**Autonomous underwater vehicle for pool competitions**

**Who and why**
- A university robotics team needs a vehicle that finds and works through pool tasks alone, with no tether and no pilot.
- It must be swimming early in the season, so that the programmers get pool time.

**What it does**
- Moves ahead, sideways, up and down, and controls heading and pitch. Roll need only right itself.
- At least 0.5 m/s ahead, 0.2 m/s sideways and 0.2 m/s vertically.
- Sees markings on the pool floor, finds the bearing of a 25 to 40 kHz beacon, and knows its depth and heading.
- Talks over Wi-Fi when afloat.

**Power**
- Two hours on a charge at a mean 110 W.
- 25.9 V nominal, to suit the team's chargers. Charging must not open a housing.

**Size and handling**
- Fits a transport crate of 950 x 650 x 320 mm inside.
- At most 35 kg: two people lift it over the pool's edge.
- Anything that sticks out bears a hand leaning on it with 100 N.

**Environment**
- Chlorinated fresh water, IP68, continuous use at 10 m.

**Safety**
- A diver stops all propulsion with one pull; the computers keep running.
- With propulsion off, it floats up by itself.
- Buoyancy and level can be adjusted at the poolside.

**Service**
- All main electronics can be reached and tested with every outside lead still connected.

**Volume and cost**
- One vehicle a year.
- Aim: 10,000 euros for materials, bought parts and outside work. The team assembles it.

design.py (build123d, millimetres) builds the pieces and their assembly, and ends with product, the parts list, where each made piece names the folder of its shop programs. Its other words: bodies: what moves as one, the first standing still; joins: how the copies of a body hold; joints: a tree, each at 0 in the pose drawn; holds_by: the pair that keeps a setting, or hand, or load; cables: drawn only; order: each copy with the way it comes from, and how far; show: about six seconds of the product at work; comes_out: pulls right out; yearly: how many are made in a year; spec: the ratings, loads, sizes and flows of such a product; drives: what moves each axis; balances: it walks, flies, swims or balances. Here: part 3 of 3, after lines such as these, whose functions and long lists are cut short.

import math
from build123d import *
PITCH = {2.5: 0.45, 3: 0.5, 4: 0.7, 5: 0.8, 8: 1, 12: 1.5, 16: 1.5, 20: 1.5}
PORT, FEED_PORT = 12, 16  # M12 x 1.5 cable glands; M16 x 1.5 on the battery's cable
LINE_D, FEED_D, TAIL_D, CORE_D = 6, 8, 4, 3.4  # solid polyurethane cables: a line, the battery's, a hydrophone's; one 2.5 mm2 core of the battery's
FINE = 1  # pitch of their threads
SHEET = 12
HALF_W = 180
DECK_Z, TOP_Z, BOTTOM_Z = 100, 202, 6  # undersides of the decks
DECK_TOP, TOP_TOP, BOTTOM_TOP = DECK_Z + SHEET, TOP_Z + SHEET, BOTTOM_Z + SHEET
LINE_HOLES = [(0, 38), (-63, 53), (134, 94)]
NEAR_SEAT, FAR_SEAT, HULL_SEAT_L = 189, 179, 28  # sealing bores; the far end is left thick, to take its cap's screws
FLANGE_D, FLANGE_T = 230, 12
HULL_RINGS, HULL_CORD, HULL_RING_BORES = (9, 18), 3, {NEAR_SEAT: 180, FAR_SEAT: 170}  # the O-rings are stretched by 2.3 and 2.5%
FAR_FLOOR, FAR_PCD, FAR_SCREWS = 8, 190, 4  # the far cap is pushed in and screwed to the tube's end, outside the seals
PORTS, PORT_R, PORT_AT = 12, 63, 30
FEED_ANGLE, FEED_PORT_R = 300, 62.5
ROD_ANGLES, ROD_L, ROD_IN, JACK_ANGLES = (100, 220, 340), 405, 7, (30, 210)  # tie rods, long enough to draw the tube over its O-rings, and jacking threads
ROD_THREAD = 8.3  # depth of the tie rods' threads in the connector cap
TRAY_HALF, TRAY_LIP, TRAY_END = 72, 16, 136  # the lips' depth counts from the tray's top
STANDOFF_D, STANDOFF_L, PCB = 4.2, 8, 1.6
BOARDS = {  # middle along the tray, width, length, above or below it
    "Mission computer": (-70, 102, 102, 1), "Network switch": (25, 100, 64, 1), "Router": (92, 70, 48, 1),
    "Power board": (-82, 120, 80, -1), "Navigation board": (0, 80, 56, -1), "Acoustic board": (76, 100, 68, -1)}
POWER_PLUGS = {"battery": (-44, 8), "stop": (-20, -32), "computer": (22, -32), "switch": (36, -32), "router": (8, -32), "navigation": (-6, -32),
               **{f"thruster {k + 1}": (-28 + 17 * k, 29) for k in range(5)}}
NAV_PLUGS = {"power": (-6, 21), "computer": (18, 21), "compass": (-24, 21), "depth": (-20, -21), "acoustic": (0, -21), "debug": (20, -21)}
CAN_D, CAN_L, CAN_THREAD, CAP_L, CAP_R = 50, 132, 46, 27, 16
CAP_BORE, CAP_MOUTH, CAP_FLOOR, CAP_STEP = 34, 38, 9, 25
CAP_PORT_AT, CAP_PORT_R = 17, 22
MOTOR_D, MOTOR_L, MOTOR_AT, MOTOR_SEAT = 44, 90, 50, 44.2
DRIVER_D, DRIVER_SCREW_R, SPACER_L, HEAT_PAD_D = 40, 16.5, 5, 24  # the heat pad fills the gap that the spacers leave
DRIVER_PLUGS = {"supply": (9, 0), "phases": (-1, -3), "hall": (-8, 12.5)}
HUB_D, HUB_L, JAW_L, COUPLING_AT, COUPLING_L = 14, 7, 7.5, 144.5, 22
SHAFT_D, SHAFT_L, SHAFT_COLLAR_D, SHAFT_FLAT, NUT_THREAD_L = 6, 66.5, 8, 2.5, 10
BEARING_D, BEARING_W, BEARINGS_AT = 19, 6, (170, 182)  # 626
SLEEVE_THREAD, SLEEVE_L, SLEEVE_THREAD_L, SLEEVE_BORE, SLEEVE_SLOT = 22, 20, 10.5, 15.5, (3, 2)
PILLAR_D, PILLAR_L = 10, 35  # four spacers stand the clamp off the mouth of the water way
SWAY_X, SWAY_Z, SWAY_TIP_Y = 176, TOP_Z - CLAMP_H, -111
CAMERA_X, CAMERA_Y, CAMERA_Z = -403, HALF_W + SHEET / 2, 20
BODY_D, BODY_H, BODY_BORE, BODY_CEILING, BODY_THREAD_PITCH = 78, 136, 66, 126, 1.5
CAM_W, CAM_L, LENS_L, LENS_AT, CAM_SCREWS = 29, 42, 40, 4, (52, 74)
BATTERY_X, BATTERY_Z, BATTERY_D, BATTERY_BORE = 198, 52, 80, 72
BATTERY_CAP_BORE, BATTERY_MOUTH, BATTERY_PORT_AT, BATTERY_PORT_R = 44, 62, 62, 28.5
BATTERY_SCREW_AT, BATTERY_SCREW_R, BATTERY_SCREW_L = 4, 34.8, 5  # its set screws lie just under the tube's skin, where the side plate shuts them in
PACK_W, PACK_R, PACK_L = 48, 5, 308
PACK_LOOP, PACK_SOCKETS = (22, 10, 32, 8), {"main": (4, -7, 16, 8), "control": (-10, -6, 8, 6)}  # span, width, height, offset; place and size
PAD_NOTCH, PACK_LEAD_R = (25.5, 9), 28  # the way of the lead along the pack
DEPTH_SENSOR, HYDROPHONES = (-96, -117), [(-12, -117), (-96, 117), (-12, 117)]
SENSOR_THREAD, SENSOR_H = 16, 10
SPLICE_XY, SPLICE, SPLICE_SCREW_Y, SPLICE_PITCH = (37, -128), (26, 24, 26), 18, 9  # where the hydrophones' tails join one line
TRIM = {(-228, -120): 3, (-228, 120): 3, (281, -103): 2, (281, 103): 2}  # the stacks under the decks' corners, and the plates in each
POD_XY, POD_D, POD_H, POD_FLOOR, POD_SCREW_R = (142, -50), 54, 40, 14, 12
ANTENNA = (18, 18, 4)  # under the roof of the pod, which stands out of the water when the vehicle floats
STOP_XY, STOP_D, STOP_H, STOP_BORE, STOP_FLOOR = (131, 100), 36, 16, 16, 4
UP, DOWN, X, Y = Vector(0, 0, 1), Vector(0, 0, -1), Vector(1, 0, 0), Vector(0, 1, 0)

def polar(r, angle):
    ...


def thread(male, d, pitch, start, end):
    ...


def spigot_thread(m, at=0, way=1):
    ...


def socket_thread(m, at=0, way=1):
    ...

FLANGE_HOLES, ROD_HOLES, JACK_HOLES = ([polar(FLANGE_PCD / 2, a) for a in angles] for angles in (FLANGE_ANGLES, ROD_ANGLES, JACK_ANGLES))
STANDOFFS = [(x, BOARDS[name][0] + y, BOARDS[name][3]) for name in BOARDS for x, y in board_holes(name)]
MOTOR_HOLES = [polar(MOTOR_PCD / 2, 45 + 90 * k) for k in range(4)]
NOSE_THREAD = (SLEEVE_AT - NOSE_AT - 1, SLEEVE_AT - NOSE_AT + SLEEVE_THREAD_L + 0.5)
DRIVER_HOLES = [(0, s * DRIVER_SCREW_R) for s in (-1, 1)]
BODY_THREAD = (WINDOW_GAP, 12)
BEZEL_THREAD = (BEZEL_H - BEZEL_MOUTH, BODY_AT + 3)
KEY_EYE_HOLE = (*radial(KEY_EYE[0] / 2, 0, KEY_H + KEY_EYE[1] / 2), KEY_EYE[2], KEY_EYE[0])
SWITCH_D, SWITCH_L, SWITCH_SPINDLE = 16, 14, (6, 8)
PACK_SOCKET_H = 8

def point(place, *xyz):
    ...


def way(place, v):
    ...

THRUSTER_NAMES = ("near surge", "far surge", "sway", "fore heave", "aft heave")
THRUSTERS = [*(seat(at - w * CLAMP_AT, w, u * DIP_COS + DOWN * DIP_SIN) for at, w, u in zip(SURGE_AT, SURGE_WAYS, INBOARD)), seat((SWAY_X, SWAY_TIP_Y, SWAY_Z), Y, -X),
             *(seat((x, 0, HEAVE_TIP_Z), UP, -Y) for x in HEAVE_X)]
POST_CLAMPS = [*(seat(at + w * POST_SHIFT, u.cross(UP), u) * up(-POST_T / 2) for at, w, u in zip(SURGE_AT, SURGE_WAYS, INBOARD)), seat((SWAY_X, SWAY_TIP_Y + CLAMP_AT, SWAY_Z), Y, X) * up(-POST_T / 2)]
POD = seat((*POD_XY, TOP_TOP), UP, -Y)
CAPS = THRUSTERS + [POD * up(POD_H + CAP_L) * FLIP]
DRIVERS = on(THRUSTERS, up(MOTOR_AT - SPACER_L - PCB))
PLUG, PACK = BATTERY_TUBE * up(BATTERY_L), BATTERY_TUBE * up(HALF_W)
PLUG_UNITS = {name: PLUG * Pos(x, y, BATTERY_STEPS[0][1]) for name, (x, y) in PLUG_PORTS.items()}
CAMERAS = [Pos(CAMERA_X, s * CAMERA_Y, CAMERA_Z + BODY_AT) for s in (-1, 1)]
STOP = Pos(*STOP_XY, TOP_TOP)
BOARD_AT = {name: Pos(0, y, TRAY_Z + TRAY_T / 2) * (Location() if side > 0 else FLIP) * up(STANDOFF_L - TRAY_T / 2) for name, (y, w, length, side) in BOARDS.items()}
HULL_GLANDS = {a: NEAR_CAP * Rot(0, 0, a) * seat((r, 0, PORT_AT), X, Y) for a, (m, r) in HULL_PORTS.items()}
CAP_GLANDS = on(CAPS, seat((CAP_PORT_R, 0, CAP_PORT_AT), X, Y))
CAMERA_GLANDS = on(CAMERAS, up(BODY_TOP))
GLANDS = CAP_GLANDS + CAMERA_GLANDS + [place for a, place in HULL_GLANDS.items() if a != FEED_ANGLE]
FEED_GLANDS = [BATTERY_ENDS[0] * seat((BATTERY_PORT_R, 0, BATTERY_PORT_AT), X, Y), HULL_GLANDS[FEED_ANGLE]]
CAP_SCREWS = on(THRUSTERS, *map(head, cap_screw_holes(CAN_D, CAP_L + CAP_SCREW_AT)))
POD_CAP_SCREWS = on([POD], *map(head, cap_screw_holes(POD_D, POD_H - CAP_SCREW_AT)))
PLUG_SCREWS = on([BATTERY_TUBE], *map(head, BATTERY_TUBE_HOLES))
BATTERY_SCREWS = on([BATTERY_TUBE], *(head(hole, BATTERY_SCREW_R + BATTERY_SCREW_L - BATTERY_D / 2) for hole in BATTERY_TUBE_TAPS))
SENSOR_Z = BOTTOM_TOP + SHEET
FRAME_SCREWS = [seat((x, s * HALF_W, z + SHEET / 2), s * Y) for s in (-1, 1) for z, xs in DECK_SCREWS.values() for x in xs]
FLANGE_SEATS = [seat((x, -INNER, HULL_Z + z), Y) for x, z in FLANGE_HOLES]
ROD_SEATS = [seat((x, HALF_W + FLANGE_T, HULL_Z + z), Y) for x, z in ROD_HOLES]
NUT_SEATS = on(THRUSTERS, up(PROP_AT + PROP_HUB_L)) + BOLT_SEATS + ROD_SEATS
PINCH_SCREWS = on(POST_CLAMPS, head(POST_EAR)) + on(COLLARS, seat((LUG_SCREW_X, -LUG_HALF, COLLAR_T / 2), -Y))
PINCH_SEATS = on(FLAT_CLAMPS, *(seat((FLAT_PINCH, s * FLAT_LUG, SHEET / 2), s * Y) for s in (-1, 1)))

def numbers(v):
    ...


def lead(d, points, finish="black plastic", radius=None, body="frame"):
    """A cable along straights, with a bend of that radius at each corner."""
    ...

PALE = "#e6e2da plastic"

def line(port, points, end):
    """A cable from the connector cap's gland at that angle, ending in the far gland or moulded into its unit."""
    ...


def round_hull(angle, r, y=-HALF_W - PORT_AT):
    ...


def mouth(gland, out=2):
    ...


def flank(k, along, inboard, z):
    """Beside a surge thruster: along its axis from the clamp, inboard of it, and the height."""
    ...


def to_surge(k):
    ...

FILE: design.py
def to_camera(k):
    s = 2 * k - 1
    return [flank(k, -30, 51, 117), flank(k, -44, 52, 238), (-352, s * 172, 252), (CAMERA_X, s * CAMERA_Y, 232)]


def to_heave(k):
    return point(THRUSTERS[3 + k], 70, 0, CAP_PORT_AT)


def over(xy, z=0):
    """Above a sensor's top."""
    return Vector(*xy, SENSOR_Z + SENSOR_H + z)


def through_plate(k, y):
    return Vector(LINE_HOLES[k][0], y, LINE_HOLES[k][1])


def tail(k, turn_y):
    """A hydrophone's own cable: from the splice over the ballast, turning toward the hydrophone at that y."""
    x, y, z, (end_x, end_y) = SPLICE_XY[0] + (k - 1) * SPLICE_PITCH, SPLICE_XY[1] + SPLICE[1] / 2, LINE_HOLES[0][1], HYDROPHONES[k]
    across = [(x, turn_y, TAIL_Z)] if turn_y > TAIL_Y else [(end_x, TAIL_Y, TAIL_Z)]
    return lead(TAIL_D, [(x, y, z), (x, y + 8, z), (x, TAIL_Y, TAIL_Z), *across, (end_x, end_y, TAIL_Z), over(HYDROPHONES[k])], PALE)


OUTSIDE = -HALF_W - PORT_AT
POD_PORT_Z = TOP_TOP + POD_H + CAP_L - CAP_PORT_AT
TAIL_Y, TAIL_Z, EYE_Z = -76, 54, STOP_H + KEY_EYE_HOLE[0].Z
LINES = [
    line(0, [round_hull(0, 88), (200, -205, 112), (200, -94, 112), (113, -94, 104), (113, -94, SWAY_Z)], mouth(CAP_GLANDS[2])),
    line(30, [round_hull(30, 90), round_hull(39, 124, -208), round_hull(39, 124, -160), (POD_XY[0], -120, POD_PORT_Z)], mouth(CAP_GLANDS[5])),
    line(60, [round_hull(60, 123), round_hull(60, 121, -160), round_hull(35, 110, -120), round_hull(8, 108, -50), round_hull(6, 108, 40), (*STOP_XY, 171)], (*STOP_XY, TOP_Z - 10)),
    line(90, [round_hull(90, 123), round_hull(90, 121, -160), round_hull(106, 118, -100), round_hull(112, 106, -40), round_hull(112, 106, 161), round_hull(138, 114, 161),
              (-120, 161, 170), (-130, 161, 124), flank(1, 70, 47, 124), *to_surge(1)], mouth(CAP_GLANDS[1])),
    line(120, [round_hull(120, 123), round_hull(120, 121, -160), round_hull(120, 107, -100), round_hull(125, 107, 152), (-106, 152, 196), (-116, 152, 117), flank(1, 40, 50, 117), *to_camera(1)], mouth(CAMERA_GLANDS[1])),
    line(150, [round_hull(150, 123), round_hull(150, 121, -159), (-107, -159, 140), (-94, -152, 92), (-140, -120, 56), to_heave(0)], mouth(CAP_GLANDS[3])),
    line(180, [round_hull(180, 94), flank(0, 118, 47, 124), *to_surge(0)], mouth(CAP_GLANDS[0])),
    line(210, [round_hull(210, 100), flank(0, 136, 46, 117), *to_camera(0)], mouth(CAMERA_GLANDS[0])),
    line(240, [through_plate(1, OUTSIDE), through_plate(1, -142), over(DEPTH_SENSOR, 30)], over(DEPTH_SENSOR)),
    line(270, [through_plate(0, OUTSIDE), through_plate(0, SPLICE_XY[1])], through_plate(0, SPLICE_XY[1]) + X * (SPLICE_XY[0] - SPLICE[0] / 2)),
    line(FEED_ANGLE, [round_hull(FEED_ANGLE, 118), (88, -236, 46), (124, -HALF_W - BATTERY_PORT_AT, BATTERY_Z)], mouth(FEED_GLANDS[0])),
    line(330, [round_hull(330, 100), through_plate(2, OUTSIDE), through_plate(2, -100), (134, -70, 8), (244, -70, 8), to_heave(1)], mouth(CAP_GLANDS[4])),
    tail(0, TAIL_Y), tail(1, -40), tail(2, 70),
    lead(3, [point(STOP, x, 0, EYE_Z + z) for x, z in ((0, 0), (18, 0), (18, 40), (-18, 40), (-18, 0), (0, 0))], "red fabric", body="key"),  # the key's lanyard
]


def socket_at(name, xy, height=10):
    return point(BOARD_AT[name], *xy, PCB + height)


def plug(name, xy, height=10, clear=14):
    """The last two points of a lead that comes down on a board's socket."""
    return [socket_at(name, xy, height + clear), socket_at(name, xy, height)]


def inside(port, points, d=3, finish="black plastic", shift=0):
    """The cores of one line, from its gland into the hull."""
    aside = way(HULL_GLANDS[port], X) * shift
    return lead(d, [mouth(HULL_GLANDS[port], -2) + aside, round_hull(port, 38) + aside, round_hull(port, 38, -182) + aside, *points], finish)


def to_power(key, clear=22):
    return plug("Power board", POWER_PLUGS[key], clear=clear)

def to_nav(key, clear=14):
    return plug("Navigation board", NAV_PLUGS[key], 4, clear + 2)


def past_tray(s, y, low, high):
    """Up between the tray's lip and the tube."""
    return [(s * (TRAY_HALF + 8), y, z) for z in (low, high)]


def to_pack(key, x=0, clear=0):
    """At that height over one of the pack's sockets."""
    return point(PACK, PACK_SOCKETS[key][0] + x, PACK_SOCKETS[key][1], PACK_L / 2 + PACK_SOCKET_H + clear)


def coil(name, depth, start, x):
    """From a unit in the battery's plug to the pack, with a turn of slack for drawing the plug."""
    turn = [point(PLUG, *polar(22.5, start + 60 * k), -depth - 0.5 * k) for k in range(1, 6)]
    return lead(1.5, [mouth(PLUG_UNITS[name], -FLANGE_T), mouth(PLUG_UNITS[name], -FLANGE_T - depth), *turn, to_pack("control", x, 10), to_pack("control", x)])


CORES = ((-1, "red plastic"), (1, "black plastic"))
LEADS = [
    *(inside(port, [(POWER_PLUGS[f"thruster {k + 1}"][0], -142, 118), *to_power(f"thruster {k + 1}")], 4, "red plastic") for k, port in enumerate((180, 150, 90, 0, 330))),
    *(inside(FEED_ANGLE, [(-30 + 2 * s, -140 + 3 * s, 106), *(p + Y * (3.6 * s) for p in to_power("battery", 32))], CORE_D, colour, 1.8 * s) for s, colour in CORES),
    inside(30, [(8, -135, 100), (-24, -60, 104), *to_nav("compass", 30)], 2.5),
    inside(270, [(0, -135, 92), (0, 20, 92), *plug("Acoustic board", (0, 27), clear=34)], 4),
    inside(240, [(-16, -135, 92), (-16, -20, 92), *to_nav("depth", 28)], 2.5),
    inside(60, [(40, -150, 112), (34, -110, 104), *to_power("stop", 32)], 2.5),
    *(inside(port, [(x, -140, 205), *plug("Network switch", (x, -20), 14, 24)], 3, "blue plastic") for port, x in ((210, -32), (120, -16))),
    lead(3, [*plug("Mission computer", (-22, 42), 14)[::-1], *plug("Network switch", (0, -20), 14)], "blue plastic"),
    lead(3, [*plug("Router", (-12, -13), 14)[::-1], *plug("Network switch", (16, -20), 14)], "blue plastic"),
    lead(2.5, [*to_power("computer", 12)[::-1], *past_tray(1, -50, 140, 186), *plug("Mission computer", (26, 43), 11, 18)], "red plastic"),
    lead(2.5, [*to_power("switch", 16)[::-1], *past_tray(1, -10, 140, 186), *plug("Network switch", (32, 14), 11, 18)], "red plastic"),
    lead(2.5, [*to_power("router", 20)[::-1], (60, 30, 120), *past_tray(1, 70, 140, 186), *plug("Router", (16, -14), 9, 18)], "red plastic"),
    lead(2.5, [*to_power("navigation", 12)[::-1], *to_nav("power", 16)], "red plastic"),
    lead(2.5, [*to_nav("computer", 14)[::-1], *past_tray(-1, -28, 140, 190), *plug("Mission computer", (2, 42), 16, 20)]),
    lead(4, [*to_nav("acoustic", 18)[::-1], *plug("Acoustic board", (30, -8), 9, 15)]),
    inside(30, [(44, -140, 212), (44, 60, 212), *plug("Router", (4, 10), 4, 24)], 1.2),
    lead(1.2, [point(CAPS[5], x, 2, z) for x, z in ((CAP_PORT_R - 2, CAP_PORT_AT), (6, CAP_PORT_AT), (6, CAP_FLOOR + ANTENNA[2]))], radius=3.7),
    *(lead(CORE_D, [*(p + UP * (1.8 * s) for p in (mouth(FEED_GLANDS[0], -2), *(point(PACK, x, 0, z) for x, z in (
        (17, -HALF_W - BATTERY_PORT_AT), (17, -190), (PACK_LEAD_R, -172), (PACK_LEAD_R, HALF_W))))), to_pack("main", 3.6 * s, 18), to_pack("main", 3.6 * s)], colour, 10.4) for s, colour in CORES),
    coil("Main switch", 5.5, 30, 2), coil("Charge socket", 8, 150, -2),
    *(lead(3, [mouth(g), point(c, 0, 0, LENS_AT + LENS_L + CAM_L + 18)], "blue plastic") for g, c in zip(CAMERA_GLANDS, CAMERAS)),
    lead(2.5, [mouth(CAP_GLANDS[5], -2), point(CAPS[5], 0, 0, CAP_PORT_AT), point(POD, 0, 0, POD_FLOOR + SPACER_L + PCB + 3)]),
]
for thruster, driver, cap_gland in zip(THRUSTERS, DRIVERS, CAP_GLANDS):
    supply = DRIVER_PLUGS["supply"]
    LEADS.append(lead(4, [mouth(cap_gland, 1), point(thruster, supply[0], 0, CAP_PORT_AT), point(driver, *supply, -10)], "red plastic", 12.5))
    (phase_x, phase_y), hall = DRIVER_PLUGS["phases"], DRIVER_PLUGS["hall"]
    cores = [(-1.9 + 1.6 * k, (phase_x, phase_y + 3 * k), 10, 1.4, f"{colour} plastic") for k, colour in ((-1, "red"), (0, "black"), (1, "white"))]
    for y, end, height, d, finish in cores + [(2.5, hall, 5, 1.8, "black plastic")]:
        LEADS.append(lead(d, [point(driver, -16, y, PCB + SPACER_L), point(driver, -16, y, -16), point(driver, *end, -16), point(driver, *end, -height)], finish))


# ================================================================ order of assembly
def copies(name, *ns):
    return [f"{name}-{n}" for n in ns]


def nth(name, k, each=1, after=0):
    """The copies of a piece that belong to unit k."""
    return copies(name, *range(after + k * each + 1, after + (k + 1) * each + 1))


def put(what, side=None, travel=40):
    step = {"put": [what] if isinstance(what, str) else what}
    return step | {"from": numbers(side), "travel": travel} if side is not None else step


def group(name, *steps):
    return {"group": name, "steps": list(steps)}


def put_gland(n):
    return put(f"Gland-{n}", way(GLANDS[n - 1], UP), 12)


def put_each(name, places, first=0, count=None, travel=12):
    """Screws, washers and glands that each come in along their own axis."""
    return [put(f"{name}-{n + 1}", way(places[n], UP), travel) for n in range(first, first + (count or len(places)))]


def trim_steps(k, screw):
    """The two stacks under a deck, layer by layer."""
    counts, stacks = list(TRIM.values()), (2 * k, 2 * k + 1)
    layers = [[f"Trim plate-{sum(counts[:i]) + n + 1}" for i in stacks if n < counts[i]] for n in range(max(counts[i] for i in stacks))]
    return [*(put(layer, DOWN) for layer in layers), put(nth("Trim washer", k, 2), DOWN), put(nth(screw, 0, 2), DOWN)]


def clamp_steps(k):
    if k < len(POST_CLAMPS):
        return [put_pinch(k + 1)]
    k -= len(POST_CLAMPS)
    out = way(PINCH_SEATS[2 * k], UP)
    return [put(nth("Clamp set screw", k), X, 12), *put_each("Pinch washer", PINCH_SEATS, 2 * k, 2), put(nth("Pinch bolt", k), out, 32), put(nth("Pinch nut", k), -out, 12)]


def put_pinch(n):
    return put(f"Pinch screw-{n}", way(PINCH_SCREWS[n - 1], UP), 25)


def cap_group(k, cap, *more):
    return group(f"cap {k + 1}", put(cap), put(nth("Cap O-ring", k), way(CAPS[k], UP), 15), *more)


def thruster_steps(k):
    w, across, n = way(THRUSTERS[k], UP), way(THRUSTERS[k], X), k + 1
    bearing = lambda i: [f"Bearing inner ring-{2 * k + i}", f"Bearing outer ring-{2 * k + i}"]
    return [
        group(f"shaft {n}", put(nth("Shaft", k)), put(bearing(1), -w, 20), put(nth("Bearing spacer", k), w, 55), put(bearing(2), w, 50), put(f"Coupling hub-{2 * n}", -w, 12), put(f"Set screw-{2 * n}", across, 8)),
        group(f"nose {n}", put(nth("Nose", k)), put(nth("Shaft seal", k), -w, 55), put(nth("Seal backing", k), -w, 55), put(f"@shaft {n}", -w, 85), put(nth("Bearing sleeve", k), -w, 30), put(nth("Nose O-ring", k), -w, 15)),
        group(f"motor {n}", put(nth("Motor stator", k) + nth("Motor rotor", k)), put(f"Coupling hub-{2 * n - 1}", w, 12), put(f"Set screw-{2 * n - 1}", across, 8),
              put(nth("Spacer", k, 2), -w, 10), put(nth("Heat pad", k), -w, 10), put(nth("Driver board", k), -w, 10), put(nth("Spacer screw", k, 2), -w, 15)),
        cap_group(k, nth("Thruster cap", k)),
        group(THRUSTER_NAMES[k], put(nth("Can", k)), put(f"@motor {n}", -w, 140), put(nth("Motor screw", k, 4), w, 30), put(nth("Spider", k), w, 15), put(f"@nose {n}", w, 20),
              put(CLAMP_OF[k], -w, 90), *clamp_steps(k), put(f"@cap {n}", -w, 20), *put_each("Cap set screw", CAP_SCREWS, 3 * k, 3), put_gland(n),
              put(nth("Drive pin", k), across, 15), put(nth("Duct", k), w, 75),
              put(nth("Duct screw", k, 3), w, 70), put(nth("Propeller", k), w, 32), put(nth("Nut washer", k), w, 15), put(nth("Lock nut", k), w, 15)),
    ]


def camera_steps(k):
    n = k + 1
    return [
        group(f"bracket {n}", put(nth("Camera bracket", k)), put(nth("Camera", k), -X, 20), put(nth("Camera screw", k, 2), X, 10)),
        group(f"camera {n}", put(nth("Camera body", k)), put(f"@bracket {n}", DOWN, 135), put(nth("Bracket screw", k, 2), DOWN, 135), put(nth("Window O-ring", k), DOWN, 10),
              put(nth("Window", k), DOWN, 10), put(nth("Bezel", k), DOWN, 35), put_gland(6 + n)),
    ]


def board_steps():
    return [step for k, (name, (y, w, length, side)) in enumerate(BOARDS.items()) for step in (put(f"{name}-1", side * UP, 45), put(nth("Board screw", k, 4), side * UP, 45))]


def arm_steps(k):
    out = (2 * k - 1) * Y
    return [group(f"arm {k + 1}", put(nth("Arm", k)), put(nth("Collar", k), UP, 30), put(nth("Screw washer", k, 2, len(FLANGE_SEATS)), DOWN, 10), put(nth("Collar screw", k, 2), DOWN, 30)),
            put(f"@arm {k + 1}", out, 60), put(nth("Arm bolt", k, 2), out), put(nth("Nut washer", k, 2, 5), -out, 15), put(nth("Lock nut", k, 2, 5), -out, 15),
            put(f"@camera {k + 1}", DOWN, 140), put_pinch(4 + k)]


def heave_steps(k):
    return [put(nth("Clamp spacer", k, 4), DOWN, 10), put(f"@{THRUSTER_NAMES[3 + k]}", DOWN, 200), put(nth("Clamp screw", k, 4), DOWN, 60)]


def side_group(k):
    out = (2 * k - 1) * Y
    return group(f"side {k + 1}", put(nth("Side plate", k)), put(nth("Deck cleat", k), -out, 15), put(nth("Cleat screw", k, 2), out, 30))


CLAMP_OF = copies("Post clamp", 1, 2, 3) + copies("Flat clamp", 1, 2)
PER_SIDE = len(FRAME_SCREWS) // 2
ORDER = [
    *(step for k in range(5) for step in thruster_steps(k)), *camera_steps(0), *camera_steps(1), cap_group(5, "Pod cap-1", put("Antenna-1", DOWN, 35)),
    group("pod", put("Compass pod-1"), put(copies("Spacer", 11, 12), UP), put("Compass-1", UP), put(copies("Spacer screw", 11, 12), UP), put("@cap 6", UP, 20),
          *put_each("Pod set screw", POD_CAP_SCREWS), put_gland(6)),
    group("key", put("Stop key-1"), put("Key magnet-1", UP, 40), put("Key plug-1", UP, 35), put("Key O-ring-1", DOWN, 12)),
    group("rack", put("Tray-1"), put(nth("Standoff", 0, 12), DOWN, 12), put(nth("Standoff", 1, 12), UP, 12)),
    group("electronics", put("Connector cap-1"), put("Hull O-ring-1", Y, 25), put("Hull O-ring-2", Y, 15), *map(put_gland, range(9, len(GLANDS) + 1)), *put_each("Battery gland", FEED_GLANDS, 1, 1),
          put("@rack", Y, 35), put(nth("Tray screw", 0, 4), Y), put("Support ring-1", Y, 20), put(nth("Ring screw", 0, 4), -Y, 15), *board_steps()),
    group("far cap", put("Far cap-1"), put("Far O-ring-1", -Y, 25), put("Far O-ring-2", -Y, 15), put("Vent plug-1", Y, 20)),
    group("hull", put("Hull tube-1"), put("@far cap", Y, 35), put(nth("Far cap screw", 0, FAR_SCREWS), Y, 25)),
    group("bow", put("Fore deck-1"), put("Trim weight-1", DOWN, 20), put(nth("Weight screw", 0, 2), DOWN, 35), *trim_steps(0, "Fore trim screw"),
          *heave_steps(0), put("Fore float-1", UP, 160), put(nth("Float washer", 0, 3), UP, 70), put(nth("Fore float bolt", 0, 3), UP, 160),
          put(nth("Post foot", 0, 2), UP, 15), put("@near surge", UP, 120), put("@far surge", UP, 120), put(nth("Post washer", 0, 4), DOWN, 10), put(nth("Post screw", 0, 4), DOWN, 42)),
    group("top", put("Top deck-1"), put("@pod", UP, 20), put(nth("Pod screw", 0, 2), DOWN, 25), put("Stop socket-1", UP, 20), put("Reed switch-1", DOWN, 20),
          put("Post foot-3", DOWN, 15), put("@sway", DOWN, 30), put(copies("Post washer", 5, 6), UP, 10), put(copies("Post screw", 5, 6), UP, 42),
          put(nth("Tunnel mouth", 0, 2), DOWN, 20), put(nth("Tunnel screw", 0, 4), UP, 25)),
    group("stern", put("Aft deck-1"), *heave_steps(1), put("Aft float-1", UP, 160), put("@top", UP, 175), put(nth("Float stud", 0, 2), UP, 130),
          put(copies("Nut washer", 10, 11), DOWN, 15), put(copies("Lock nut", 10, 11), DOWN, 15), put(copies("Nut washer", 12, 13), UP, 15), put(copies("Lock nut", 12, 13), UP, 15), *trim_steps(1, "Aft trim screw")),
    group("bottom", put("Bottom plate-1"), put(nth("Trim weight", 0, 2, 1), UP, 20), put(nth("Weight screw", 0, 4, 2), UP, 35), put(nth("Sensor bridge", 0, 4), UP, 20), put(nth("Bridge screw", 0, 8), UP, 25),
          put([*nth("Hydrophone", 0, 3), "Depth sensor-1"], UP, 25), put("Splice-1", UP, 20), put(nth("Splice screw", 0, 2), UP, 40)),
    group("pack", put("Battery pack-1"), put("Battery pad-1", -Y, 20), put("Battery pad-2", Y, 50)),
    group("battery cap", put("Battery cap-1"), put("Battery O-ring-1", Y, 15), *put_each("Battery gland", FEED_GLANDS, 0, 1)),
    group("battery housing", put("Battery tube-1"), put("@battery cap", -Y, 20), *put_each("Battery set screw", BATTERY_SCREWS)),
    group("battery plug", put("Battery plug-1"), put("Plug O-ring-1", -Y, 20), put("Vent plug-2", Y, 20), put("Charge socket-1", Y, 20), put(["Main switch-1", "Main switch knob-1"], Y, 20)),
    side_group(0), side_group(1),
    put("@side 1"), put("@electronics", -Y, 340), put(nth("Screw washer", 0, len(FLANGE_SEATS)), Y, 330), put(nth("Flange screw", 0, len(FLANGE_SEATS)), Y, 340),
    put("@bow", Y, 60), put("@stern", Y, 40), put("@bottom", DOWN, 60), put(nth("Frame screw", 0, PER_SIDE), -Y, 30),
    put("@side 2", Y, 100), put(nth("Frame screw", 1, PER_SIDE), Y, 30), put(nth("Frame screw", 0, 2, 2 * PER_SIDE), UP, 26),
    put("@battery housing", -Y, 380), put("Tube set screw-1", DOWN, 15), put("@pack", Y, 370), put("@battery plug", Y, 35), *put_each("Plug screw", PLUG_SCREWS),
    # the lines are drawn in and their plugs crimped on while the rack stands open; the tube then slides over it
    put("Lid O-ring-1", -Y, 10), put("Boss lid-1", -Y, 15), put(nth("Lid screw", 0, 4), -Y, 15),
    put(nth("Tie rod", 0, 3), Y, ROD_L), put("@hull", Y, 370), *(put(nth(name, 0, len(ROD_SEATS), len(NUT_SEATS) - len(ROD_SEATS)), Y) for name in ("Nut washer", "Lock nut")),
    *arm_steps(0), *arm_steps(1), put("@key", UP, 20),
]


# ================================================================ product
def made(name, material, finish, **more):
    return {name: {"folder": name.lower().replace(" ", "_"), "material": material, "finish": finish, **more}}


def steel(size):
    return {"bought": size, "material": "stainless steel 316", "finish": "stainless steel"}


def unit(name, finish, grams, material="ABS", **more):
    return {"bought": name, "material": material, "finish": finish, "grams": grams, **more}


def rubber(size):
    return {"bought": size, "material": "rubber NBR", "finish": "black rubber"}


def spinning(k):
    return [c for name, each in (("Shaft", 1), ("Motor rotor", 1), ("Coupling hub", 2), ("Set screw", 2), ("Spider", 1), ("Bearing inner ring", 2), ("Drive pin", 1), ("Propeller", 1),
                                 ("Nut washer", 1), ("Lock nut", 1)) for c in nth(name, k, each)]


def turn(seconds, *turns):
    return {"move": {name: 360 * n for name, n in zip(THRUSTER_NAMES, turns)}, "seconds": seconds, "steady": True}


ALUMINIUM, WHITE, GOLD, GREY, YELLOW = "aluminium 6061-T6", "#e9ece8 plastic", "#b5a36c anodised aluminium", "#73766f anodised aluminium", "#e3c916 paint"
MOTOR = "brushless motor 44 x 90 with Hall sensors, 48 V winding, 47 mNm/A, 150 mNm, run at 25.9 V"
MAIN_SWITCH = "rotary bulkhead switch M12 x 1.5 with O-rings and detent, off and on, 32 V 5 A, 10 bar"
PORT_STUD, SENSOR_STUD = [thread(True, PORT, PITCH[PORT], 0, -FLANGE_T)], [thread(True, SENSOR_THREAD, PITCH[SENSOR_THREAD], 0, -SHEET)]

product = {
    "name": "Five-thruster autonomous underwater vehicle",
    "yearly": 1,
    "pieces": {
        **{k: v for name in ("Side plate", "Fore deck", "Aft deck", "Bottom plate", "Flat clamp", "Post foot", "Support ring", "Deck cleat", "Sensor bridge") for k, v in made(name, "PP", WHITE).items()},
        **made("Post clamp", "acetal (POM)", WHITE),  # stronger than the frame's sheet: its narrow ring bears a hand on the duct
        **made("Arm", "acetal (POM)", WHITE),  # bears a hand on the camera clamp's lug, which would bring PP to its yield
        **made("Top deck", "PP", WHITE, threads=[thread(False, 20, PITCH[20], (*STOP_XY, SHEET), (*STOP_XY, 0))]),
        **made("Tunnel mouth", "PVC", "#e3c916 plastic"),
        **made("Fore float", "foam", YELLOW),  # both floats are rigid closed-cell PVC foam of 100 kg/m3, sealed with epoxy under the paint
        **made("Aft float", "foam", YELLOW),
        **made("Trim weight", "stainless steel 316", "stainless steel"), **made("Trim plate", "stainless steel 316", "stainless steel"),
        **made("Hull tube", ALUMINIUM, GREY), **made("Far cap", ALUMINIUM, GREY), **made("Boss lid", ALUMINIUM, GREY),
        **made("Connector cap", ALUMINIUM, GREY, threads=[thread(False, 5, PITCH[5], (x, z, 0), (x, z, ROD_THREAD)) for x, z in ROD_HOLES]),
        **made("Tray", "aluminium 5052-H32", "aluminium"), **made("Camera bracket", "aluminium 5052-H32", "aluminium"),
        **made("Power board", "FR4", "green plastic"), **made("Navigation board", "FR4", "green plastic"), **made("Driver board", "FR4", "green plastic"),
        **made("Can", ALUMINIUM, GOLD, threads=[socket_thread(CAN_THREAD, CAN_L, -1)]),
        **made("Thruster cap", "acetal (POM)", "black plastic"),
        **made("Nose", ALUMINIUM, GOLD, threads=[spigot_thread(CAN_THREAD, 0, -1), thread(False, SLEEVE_THREAD, FINE, *NOSE_THREAD)]),
        **made("Bearing sleeve", ALUMINIUM, "aluminium", threads=[thread(True, SLEEVE_THREAD, FINE, 0, SLEEVE_THREAD_L)]),
        **made("Bearing spacer", ALUMINIUM, "aluminium"),
        **made("Shaft", "stainless steel 316", "stainless steel", threads=[thread(True, 5, PITCH[5], SHAFT_L, SHAFT_L - NUT_THREAD_L + 1)]),
        **made("Duct", "PA12", "#a5182c plastic"), **made("Propeller", "PA12", "black plastic"),
        **made("Collar", ALUMINIUM, GOLD),
        **made("Camera body", ALUMINIUM, GOLD, threads=[thread(True, BODY_D, BODY_THREAD_PITCH, *BODY_THREAD)]),
        **made("Bezel", ALUMINIUM, GOLD, threads=[thread(False, BODY_D, BODY_THREAD_PITCH, *BEZEL_THREAD)]),
        **made("Window", "acrylic", "clear"),
        **made("Battery tube", ALUMINIUM, GOLD), **made("Battery cap", ALUMINIUM, GOLD), **made("Battery plug", ALUMINIUM, GOLD),
        **made("Battery pad", "foam", "dark grey foam"),
        **made("Compass pod", "acetal (POM)", "black plastic"),
        **made("Pod cap", "PVC", "black plastic"),
        **made("Stop socket", "acetal (POM)", "black plastic", threads=[thread(True, 20, PITCH[20], -SHEET, -3)]),
        **made("Stop key", "PVC", "red plastic"), **made("Key plug", "PVC", "red plastic"),
        "Motor stator": unit(MOTOR, "black paint", 620, "steel C45", threads=[*(thread(False, 3, PITCH[3], (x, y, MOTOR_L), (x, y, MOTOR_L - 7)) for x, y in MOTOR_HOLES),
                                                                             *(thread(False, 2.5, PITCH[2.5], (x, y, 0), (x, y, 6)) for x, y in DRIVER_HOLES)]),
        "Motor rotor": unit(MOTOR, "steel", 130, "stainless steel 420"),
        "Coupling hub": unit("hub of a jaw coupling 14 x 22, bore 6, 0.7 N m", "aluminium", 3, ALUMINIUM, threads=[thread(False, 3, PITCH[3], (HUB_D / 2, 0, HUB_L / 2), (SHAFT_D / 2, 0, HUB_L / 2))]),
        "Spider": unit("spider of a jaw coupling 14 x 22, 92 Shore A", "red plastic", 1, "TPU"),
        "Bearing inner ring": {"bought": "BEARING 626"}, "Bearing outer ring": {"bought": "BEARING 626"},
        "Shaft seal": unit("radial shaft seal 6 x 16 x 5 NBR, pressure type, with stainless spring", "black rubber", 2, "rubber NBR"),
        "Seal backing": unit("support ring DIN 988 13 x 19 x 1.5, stainless", "stainless steel", 1.8, "stainless steel 316"),
        "Gland": unit("cable gland M12 x 1.5 IP68 5 bar with O-ring, for 3 to 6.5 mm cable", "black plastic", 4, "PA6", threads=[thread(True, PORT, PITCH[PORT], 0, -7)]),
        "Battery gland": unit("cable gland M16 x 1.5 IP68 5 bar with O-ring, for 4 to 8 mm cable", "black plastic", 7, "PA6", threads=[thread(True, FEED_PORT, PITCH[FEED_PORT], 0, -7)]),
        "Mission computer": unit("compact PC board 102 x 102 with fan, 4 GB, 128 GB SSD, 12 V 25 W", "dark grey plastic", 320, "FR4"),
        "Network switch": unit("five-port Ethernet switch board with two PoE ports, 12 V 3 W", "green plastic", 90, "FR4"),
        "Router": unit("Wi-Fi router board, 5 V 2 W", "blue plastic", 35, "FR4"),
        "Acoustic board": unit("FPGA board with three-channel hydrophone amplifier, 5 V 2 W", "blue plastic", 70, "FR4"),
        "Compass": unit("nine-axis compass and inertial module, 3.3 V 0.1 W", "blue plastic", 6, "FR4"),
        "Camera": unit("GigE camera 29 x 29 x 42 with 6 mm C-mount lens, PoE 2.5 W", "black paint", 150, ALUMINIUM,
                       threads=[thread(False, 3, PITCH[3], (CAM_W / 2, 0, z), (CAM_W / 2 - 5.5, 0, z)) for z in CAM_SCREWS]),
        "Battery pack": unit("lithium-polymer battery 7S 25.9 V 10 Ah with pull loop, 20 A fuse and protection board with thermistor, balancer and switch input", "blue plastic", 1550),
        "Main switch": unit(MAIN_SWITCH, "black anodised aluminium", 15, ALUMINIUM, threads=PORT_STUD), "Main switch knob": unit(MAIN_SWITCH, "red plastic", 4),
        "Charge socket": unit("two-pole bulkhead socket M12 x 1.5 with O-ring and sealing dummy plug, 30 V 5 A, 10 bar", "black plastic", 25, threads=PORT_STUD),
        "Hydrophone": unit("potted hydrophone M16 x 1.5, 20 to 50 kHz, with moulded-on 4 mm cable", "black plastic", 25, threads=SENSOR_STUD),
        "Splice": unit("moulded polyurethane cable splice, three 4 mm tails to one 6 mm cable, 10 bar", "black plastic", 24, "TPU"),
        "Depth sensor": unit("submersible titanium depth sensor 0 to 2 bar, M16 x 1.5, CAN, 5 V, with moulded-on 6 mm cable", "titanium", 25, "titanium grade 2", threads=SENSOR_STUD),
        "Antenna": unit("self-adhesive 2.4 GHz patch antenna 18 x 18 x 4 with coaxial lead", "white plastic", 6),
        "Vent plug": unit("vent and test plug M12 x 1.5 with O-ring and pressure relief valve, opens outward at 0.3 bar", "stainless steel", 30, "stainless steel 316", threads=PORT_STUD),
        "Reed switch": unit("potted reed switch M8 x 1, normally open, 100 V 0.5 A, with moulded-on 6 mm cable", "black plastic", 8, threads=[thread(True, 8, PITCH[8], 0, SHEET + STOP_FLOOR - 0.5)]),
        "Key magnet": {"bought": "MAGNET 8x4"},
        "Spacer": unit("nylon spacer 2.7 x 5 x 5", "white plastic", 0.1, "PA6"),
        "Heat pad": unit(f"self-adhesive silicone heat pad {HEAT_PAD_D} x {SPACER_L}, 3 W/m K", "dark grey plastic", 6),
        "Clamp spacer": unit(f"nylon spacer 4.3 x {PILLAR_D} x {PILLAR_L}", "white plastic", 2.6, "PA6"),
        "Float washer": unit("wide washer 5.3 x 25 x 1.5, A4", "stainless steel", 5.6, "stainless steel 316"),
        "Cap O-ring": rubber("ORING 41x2"), "Nose O-ring": rubber("ORING 43x2"), "Window O-ring": rubber("ORING 71x2"),
        **{name: rubber(f"ORING {HULL_RING_BORES[seat_d]}x{HULL_CORD}") for name, seat_d in (("Hull O-ring", NEAR_SEAT), ("Far O-ring", FAR_SEAT))},
        "Battery O-ring": rubber("ORING 69x2"), "Plug O-ring": rubber("ORING 69x2"), "Lid O-ring": rubber("ORING 94x2"), "Key O-ring": rubber("ORING 12.5x2"),
        "Frame screw": steel("ISO4762 M5x25"), "Post screw": steel("ISO4762 M5x40"), "Weight screw": steel("ISO4762 M5x30"), "Arm bolt": steel("ISO4762 M5x35"),
        "Fore float bolt": steel("ISO4762 M5x100"), "Float stud": steel("ROD M5x130"), "Tie rod": steel(f"ROD M5x{ROD_L}"),
        "Fore trim screw": steel("ISO4762 M5x30"), "Aft trim screw": steel("ISO4762 M5x25"), "Trim washer": steel("ISO7089 M5"),
        "Cleat screw": steel("ISO4762 M5x25"), "Pinch bolt": steel("ISO4762 M4x30"), "Pinch washer": steel("ISO7089 M4"), "Pinch nut": steel("ISO10511 M4"),
        "Lid screw": steel("ISO10642 M4x12"), "Plug screw": steel("ISO4762 M4x8"), "Splice screw": steel("ISO4762 M4x12"),
        "Cap set screw": steel("ISO4026 M3x4"), "Pod set screw": steel("ISO4026 M3x6"), "Clamp set screw": steel("ISO4026 M4x10"), "Tube set screw": steel("ISO4026 M5x12"),
        "Battery set screw": steel(f"ISO4026 M4x{BATTERY_SCREW_L}"), "Clamp screw": steel("ISO4762 M4x55"),
        **{name: steel("ISO4762 M4x20") for name in ("Pinch screw", "Far cap screw", "Flange screw", "Tunnel screw", "Pod screw", "Bridge screw")},
        **{name: steel("ISO4762 M3x6") for name in ("Board screw", "Camera screw", "Bracket screw")},
        "Collar screw": steel("ISO4762 M4x25"), "Tray screw": steel("ISO4762 M4x8"), "Ring screw": steel("ISO4762 M4x12"), "Motor screw": steel("ISO4762 M3x8"),
        "Duct screw": steel("ISO4762 M3x10"), "Spacer screw": steel("ISO7045 M2.5x12"), "Set screw": steel("ISO4026 M3x4"), "Drive pin": steel("ISO2338 2x12"),
        "Nut washer": steel("ISO7089 M5"), "Post washer": steel("ISO7089 M5"), "Screw washer": steel("ISO7089 M4"), "Lock nut": steel("ISO7040 M5"), "Standoff": {"bought": "STANDOFF M3x8"},
    },
    "bodies": {"frame": [], **{f"{name} propeller": spinning(k) for k, name in enumerate(THRUSTER_NAMES)}, "key": ["Stop key-1", "Key magnet-1", "Key plug-1", "Key O-ring-1"], "knob": ["Main switch knob-1"]},
    # Set screws, tie rods, motor and duct screws and the bearing sleeves go in with thread-locking fluid, which stands as no join
    # The shaft seal's rubber case is sold 0.2 over its bore and drawn at 16, its backing 0.1 under 19; the drive pin is a light m6 fit, kept in by the propeller's slot
    "joins": [
        *([f"Can-{k + 1}", clamp, "clamp"] for k, clamp in enumerate(CLAMP_OF)),
        *([f"Camera body-{n}", f"Collar-{n}", "clamp"] for n in (1, 2)),
        *([f"{piece}-{n}", f"{host}-{n}", "press"] for n in range(1, 6) for piece, host in (("Shaft seal", "Nose"), ("Drive pin", "Shaft"))),
        *([ring, f"Shaft-{k + 1}", "press"] for k in range(5) for ring in nth("Bearing inner ring", k, 2)),
        *([standoff, "Tray-1", "press"] for standoff in nth("Standoff", 0, len(STANDOFFS))),
        *([f"Battery pad-{n}", other, "press"] for n in (1, 2) for other in ("Battery pack-1", "Battery tube-1")),
        ["Key plug-1", "Stop key-1", "glue"], ["Antenna-1", "Pod cap-1", "glue"],
        *([f"Heat pad-{n}", f"Motor stator-{n}", "glue"] for n in range(1, 6)),
    ],
    "joints": [
        *({"name": name, "type": "hinge", "on": "frame", "moves": f"{name} propeller", "at": numbers(point(place, 0, 0, BEARINGS_AT[1])), "axis": numbers(way(place, UP))}
          for name, place in zip(THRUSTER_NAMES, THRUSTERS)),
        {"name": "stop key", "type": "slide", "on": "frame", "moves": "key", "at": [*STOP_XY, TOP_TOP + STOP_H], "axis": [0, 0, 1], "range": [0, 20], "comes_out": True, "holds_by": ["Key O-ring-1", "Stop socket-1"]},
        {"name": "main switch", "type": "hinge", "on": "frame", "moves": "knob", "at": numbers(mouth(PLUG_UNITS["Main switch"], SWITCH_L)), "axis": [0, 1, 0], "range": [0, 90],
         "holds_by": ["Main switch knob-1", "Main switch-1"]},
    ],
    # Direct drive: 3.2 A gives the rated torque and 19 N at 2,050 rpm, the driver's limit of 4 A the peak and 24 N; the speed is the driver's limit.
    # The heave thrusters draw through 7,200 mm2 round the can, more than the duct's throat: at 3.2 A each gives 18 N diving, and about 15 N rising, when its jet meets the clamp.
    "drives": [{"joint": name, "by": [f"Motor stator-{k + 1}", f"Motor rotor-{k + 1}"], "rated": 0.15, "peak": 0.188, "speed": 18000} for k, name in enumerate(THRUSTER_NAMES)],
    "balances": True,
    # The main switch works the transistors of the pack's protection board, which pre-charge and switch the whole supply; the charging socket goes to that board too.
    # Rails, all from the 7S pack (25.9 V, 10 Ah, 20 A fuse) through the 2 x 2.5 mm2 cable at 300 degrees to the power board's XT60 inlet and 20 A fuse:
    #   thrusters  25.9 V, 15 A   three P-channel switches with soft start, on while the stop key's magnet holds the reed switch shut (line at 60); 4 A fuse at each outlet
    #   12 V, 3 A                 converter behind a 5 A fuse: mission computer, network switch and, over their network leads, the cameras
    #   5 V, 2 A                  converter behind the same fuse: stop loop, router, navigation board, and from there acoustic board and depth sensor
    #   3.3 V                     made on the navigation board (0.8 A, also for the compass) and on each driver board (0.6 A, also for the Hall sensors)
    # Each motor: its own driver board (4 A of 8 A), by three phase wires and a Hall lead; supply (2.6 A at most, 2 x 0.5 mm2) and CAN come through the line at
    #   180 (near surge), 90 (far surge), 0 (sway), 150 (fore heave) and 330 degrees (aft heave) on the connector cap. There are no brakes.
    # Cameras: network switch, lines at 210 and 120. Compass: navigation board's SPI, antenna: router, both by the line at 30. Hydrophones: acoustic board, by the splice and the line at 270.
    # Depth sensor: navigation board's CAN, line at 240. Acoustic board: RS-232, mission computer: USB, to the navigation board.
    # Every line is a solid, water-blocked polyurethane cable, sealed by a gland or moulded into its unit at each end, so no housing shares air or water with another.
    "cables": LINES + LEADS,
    "order": ORDER,
    "show": [turn(1.2, 0, 0, 0, 3, 3), turn(1.6, 4, 4, 0, 4, 4), turn(1.2, 7, 1, 0, 5, 5), turn(1.2, 7, 1, 3, 6, 6), turn(1.2, 9, 3, 3, 3, 3),
             {"move": {"stop key": 20}, "seconds": 0.4}, {"move": {"main switch": 90}, "seconds": 0.3}],
    # The mass is an estimate. With its cables the vehicle displaces 31.6 litres and is 0.3 kg lighter than they, so it comes up when it stops; the trim plates set this in the pool.
    # Its weight acts 20 mm plumb under its buoyancy. Afloat, the water stands at z 250 over the fore heave thruster: 10 mm over the duct and 22 mm over the blades.
    "spec": {"grams": 30000, "volts": 25.9, "watts": 110, "run_hours": 2, "ip": 68,
             "loads": [{"on": copy, "newtons": 100, "way": [0, 0, -1]} for copy in ("Duct-1", "Camera body-1")]},  # a hand that leans on what stands out
}
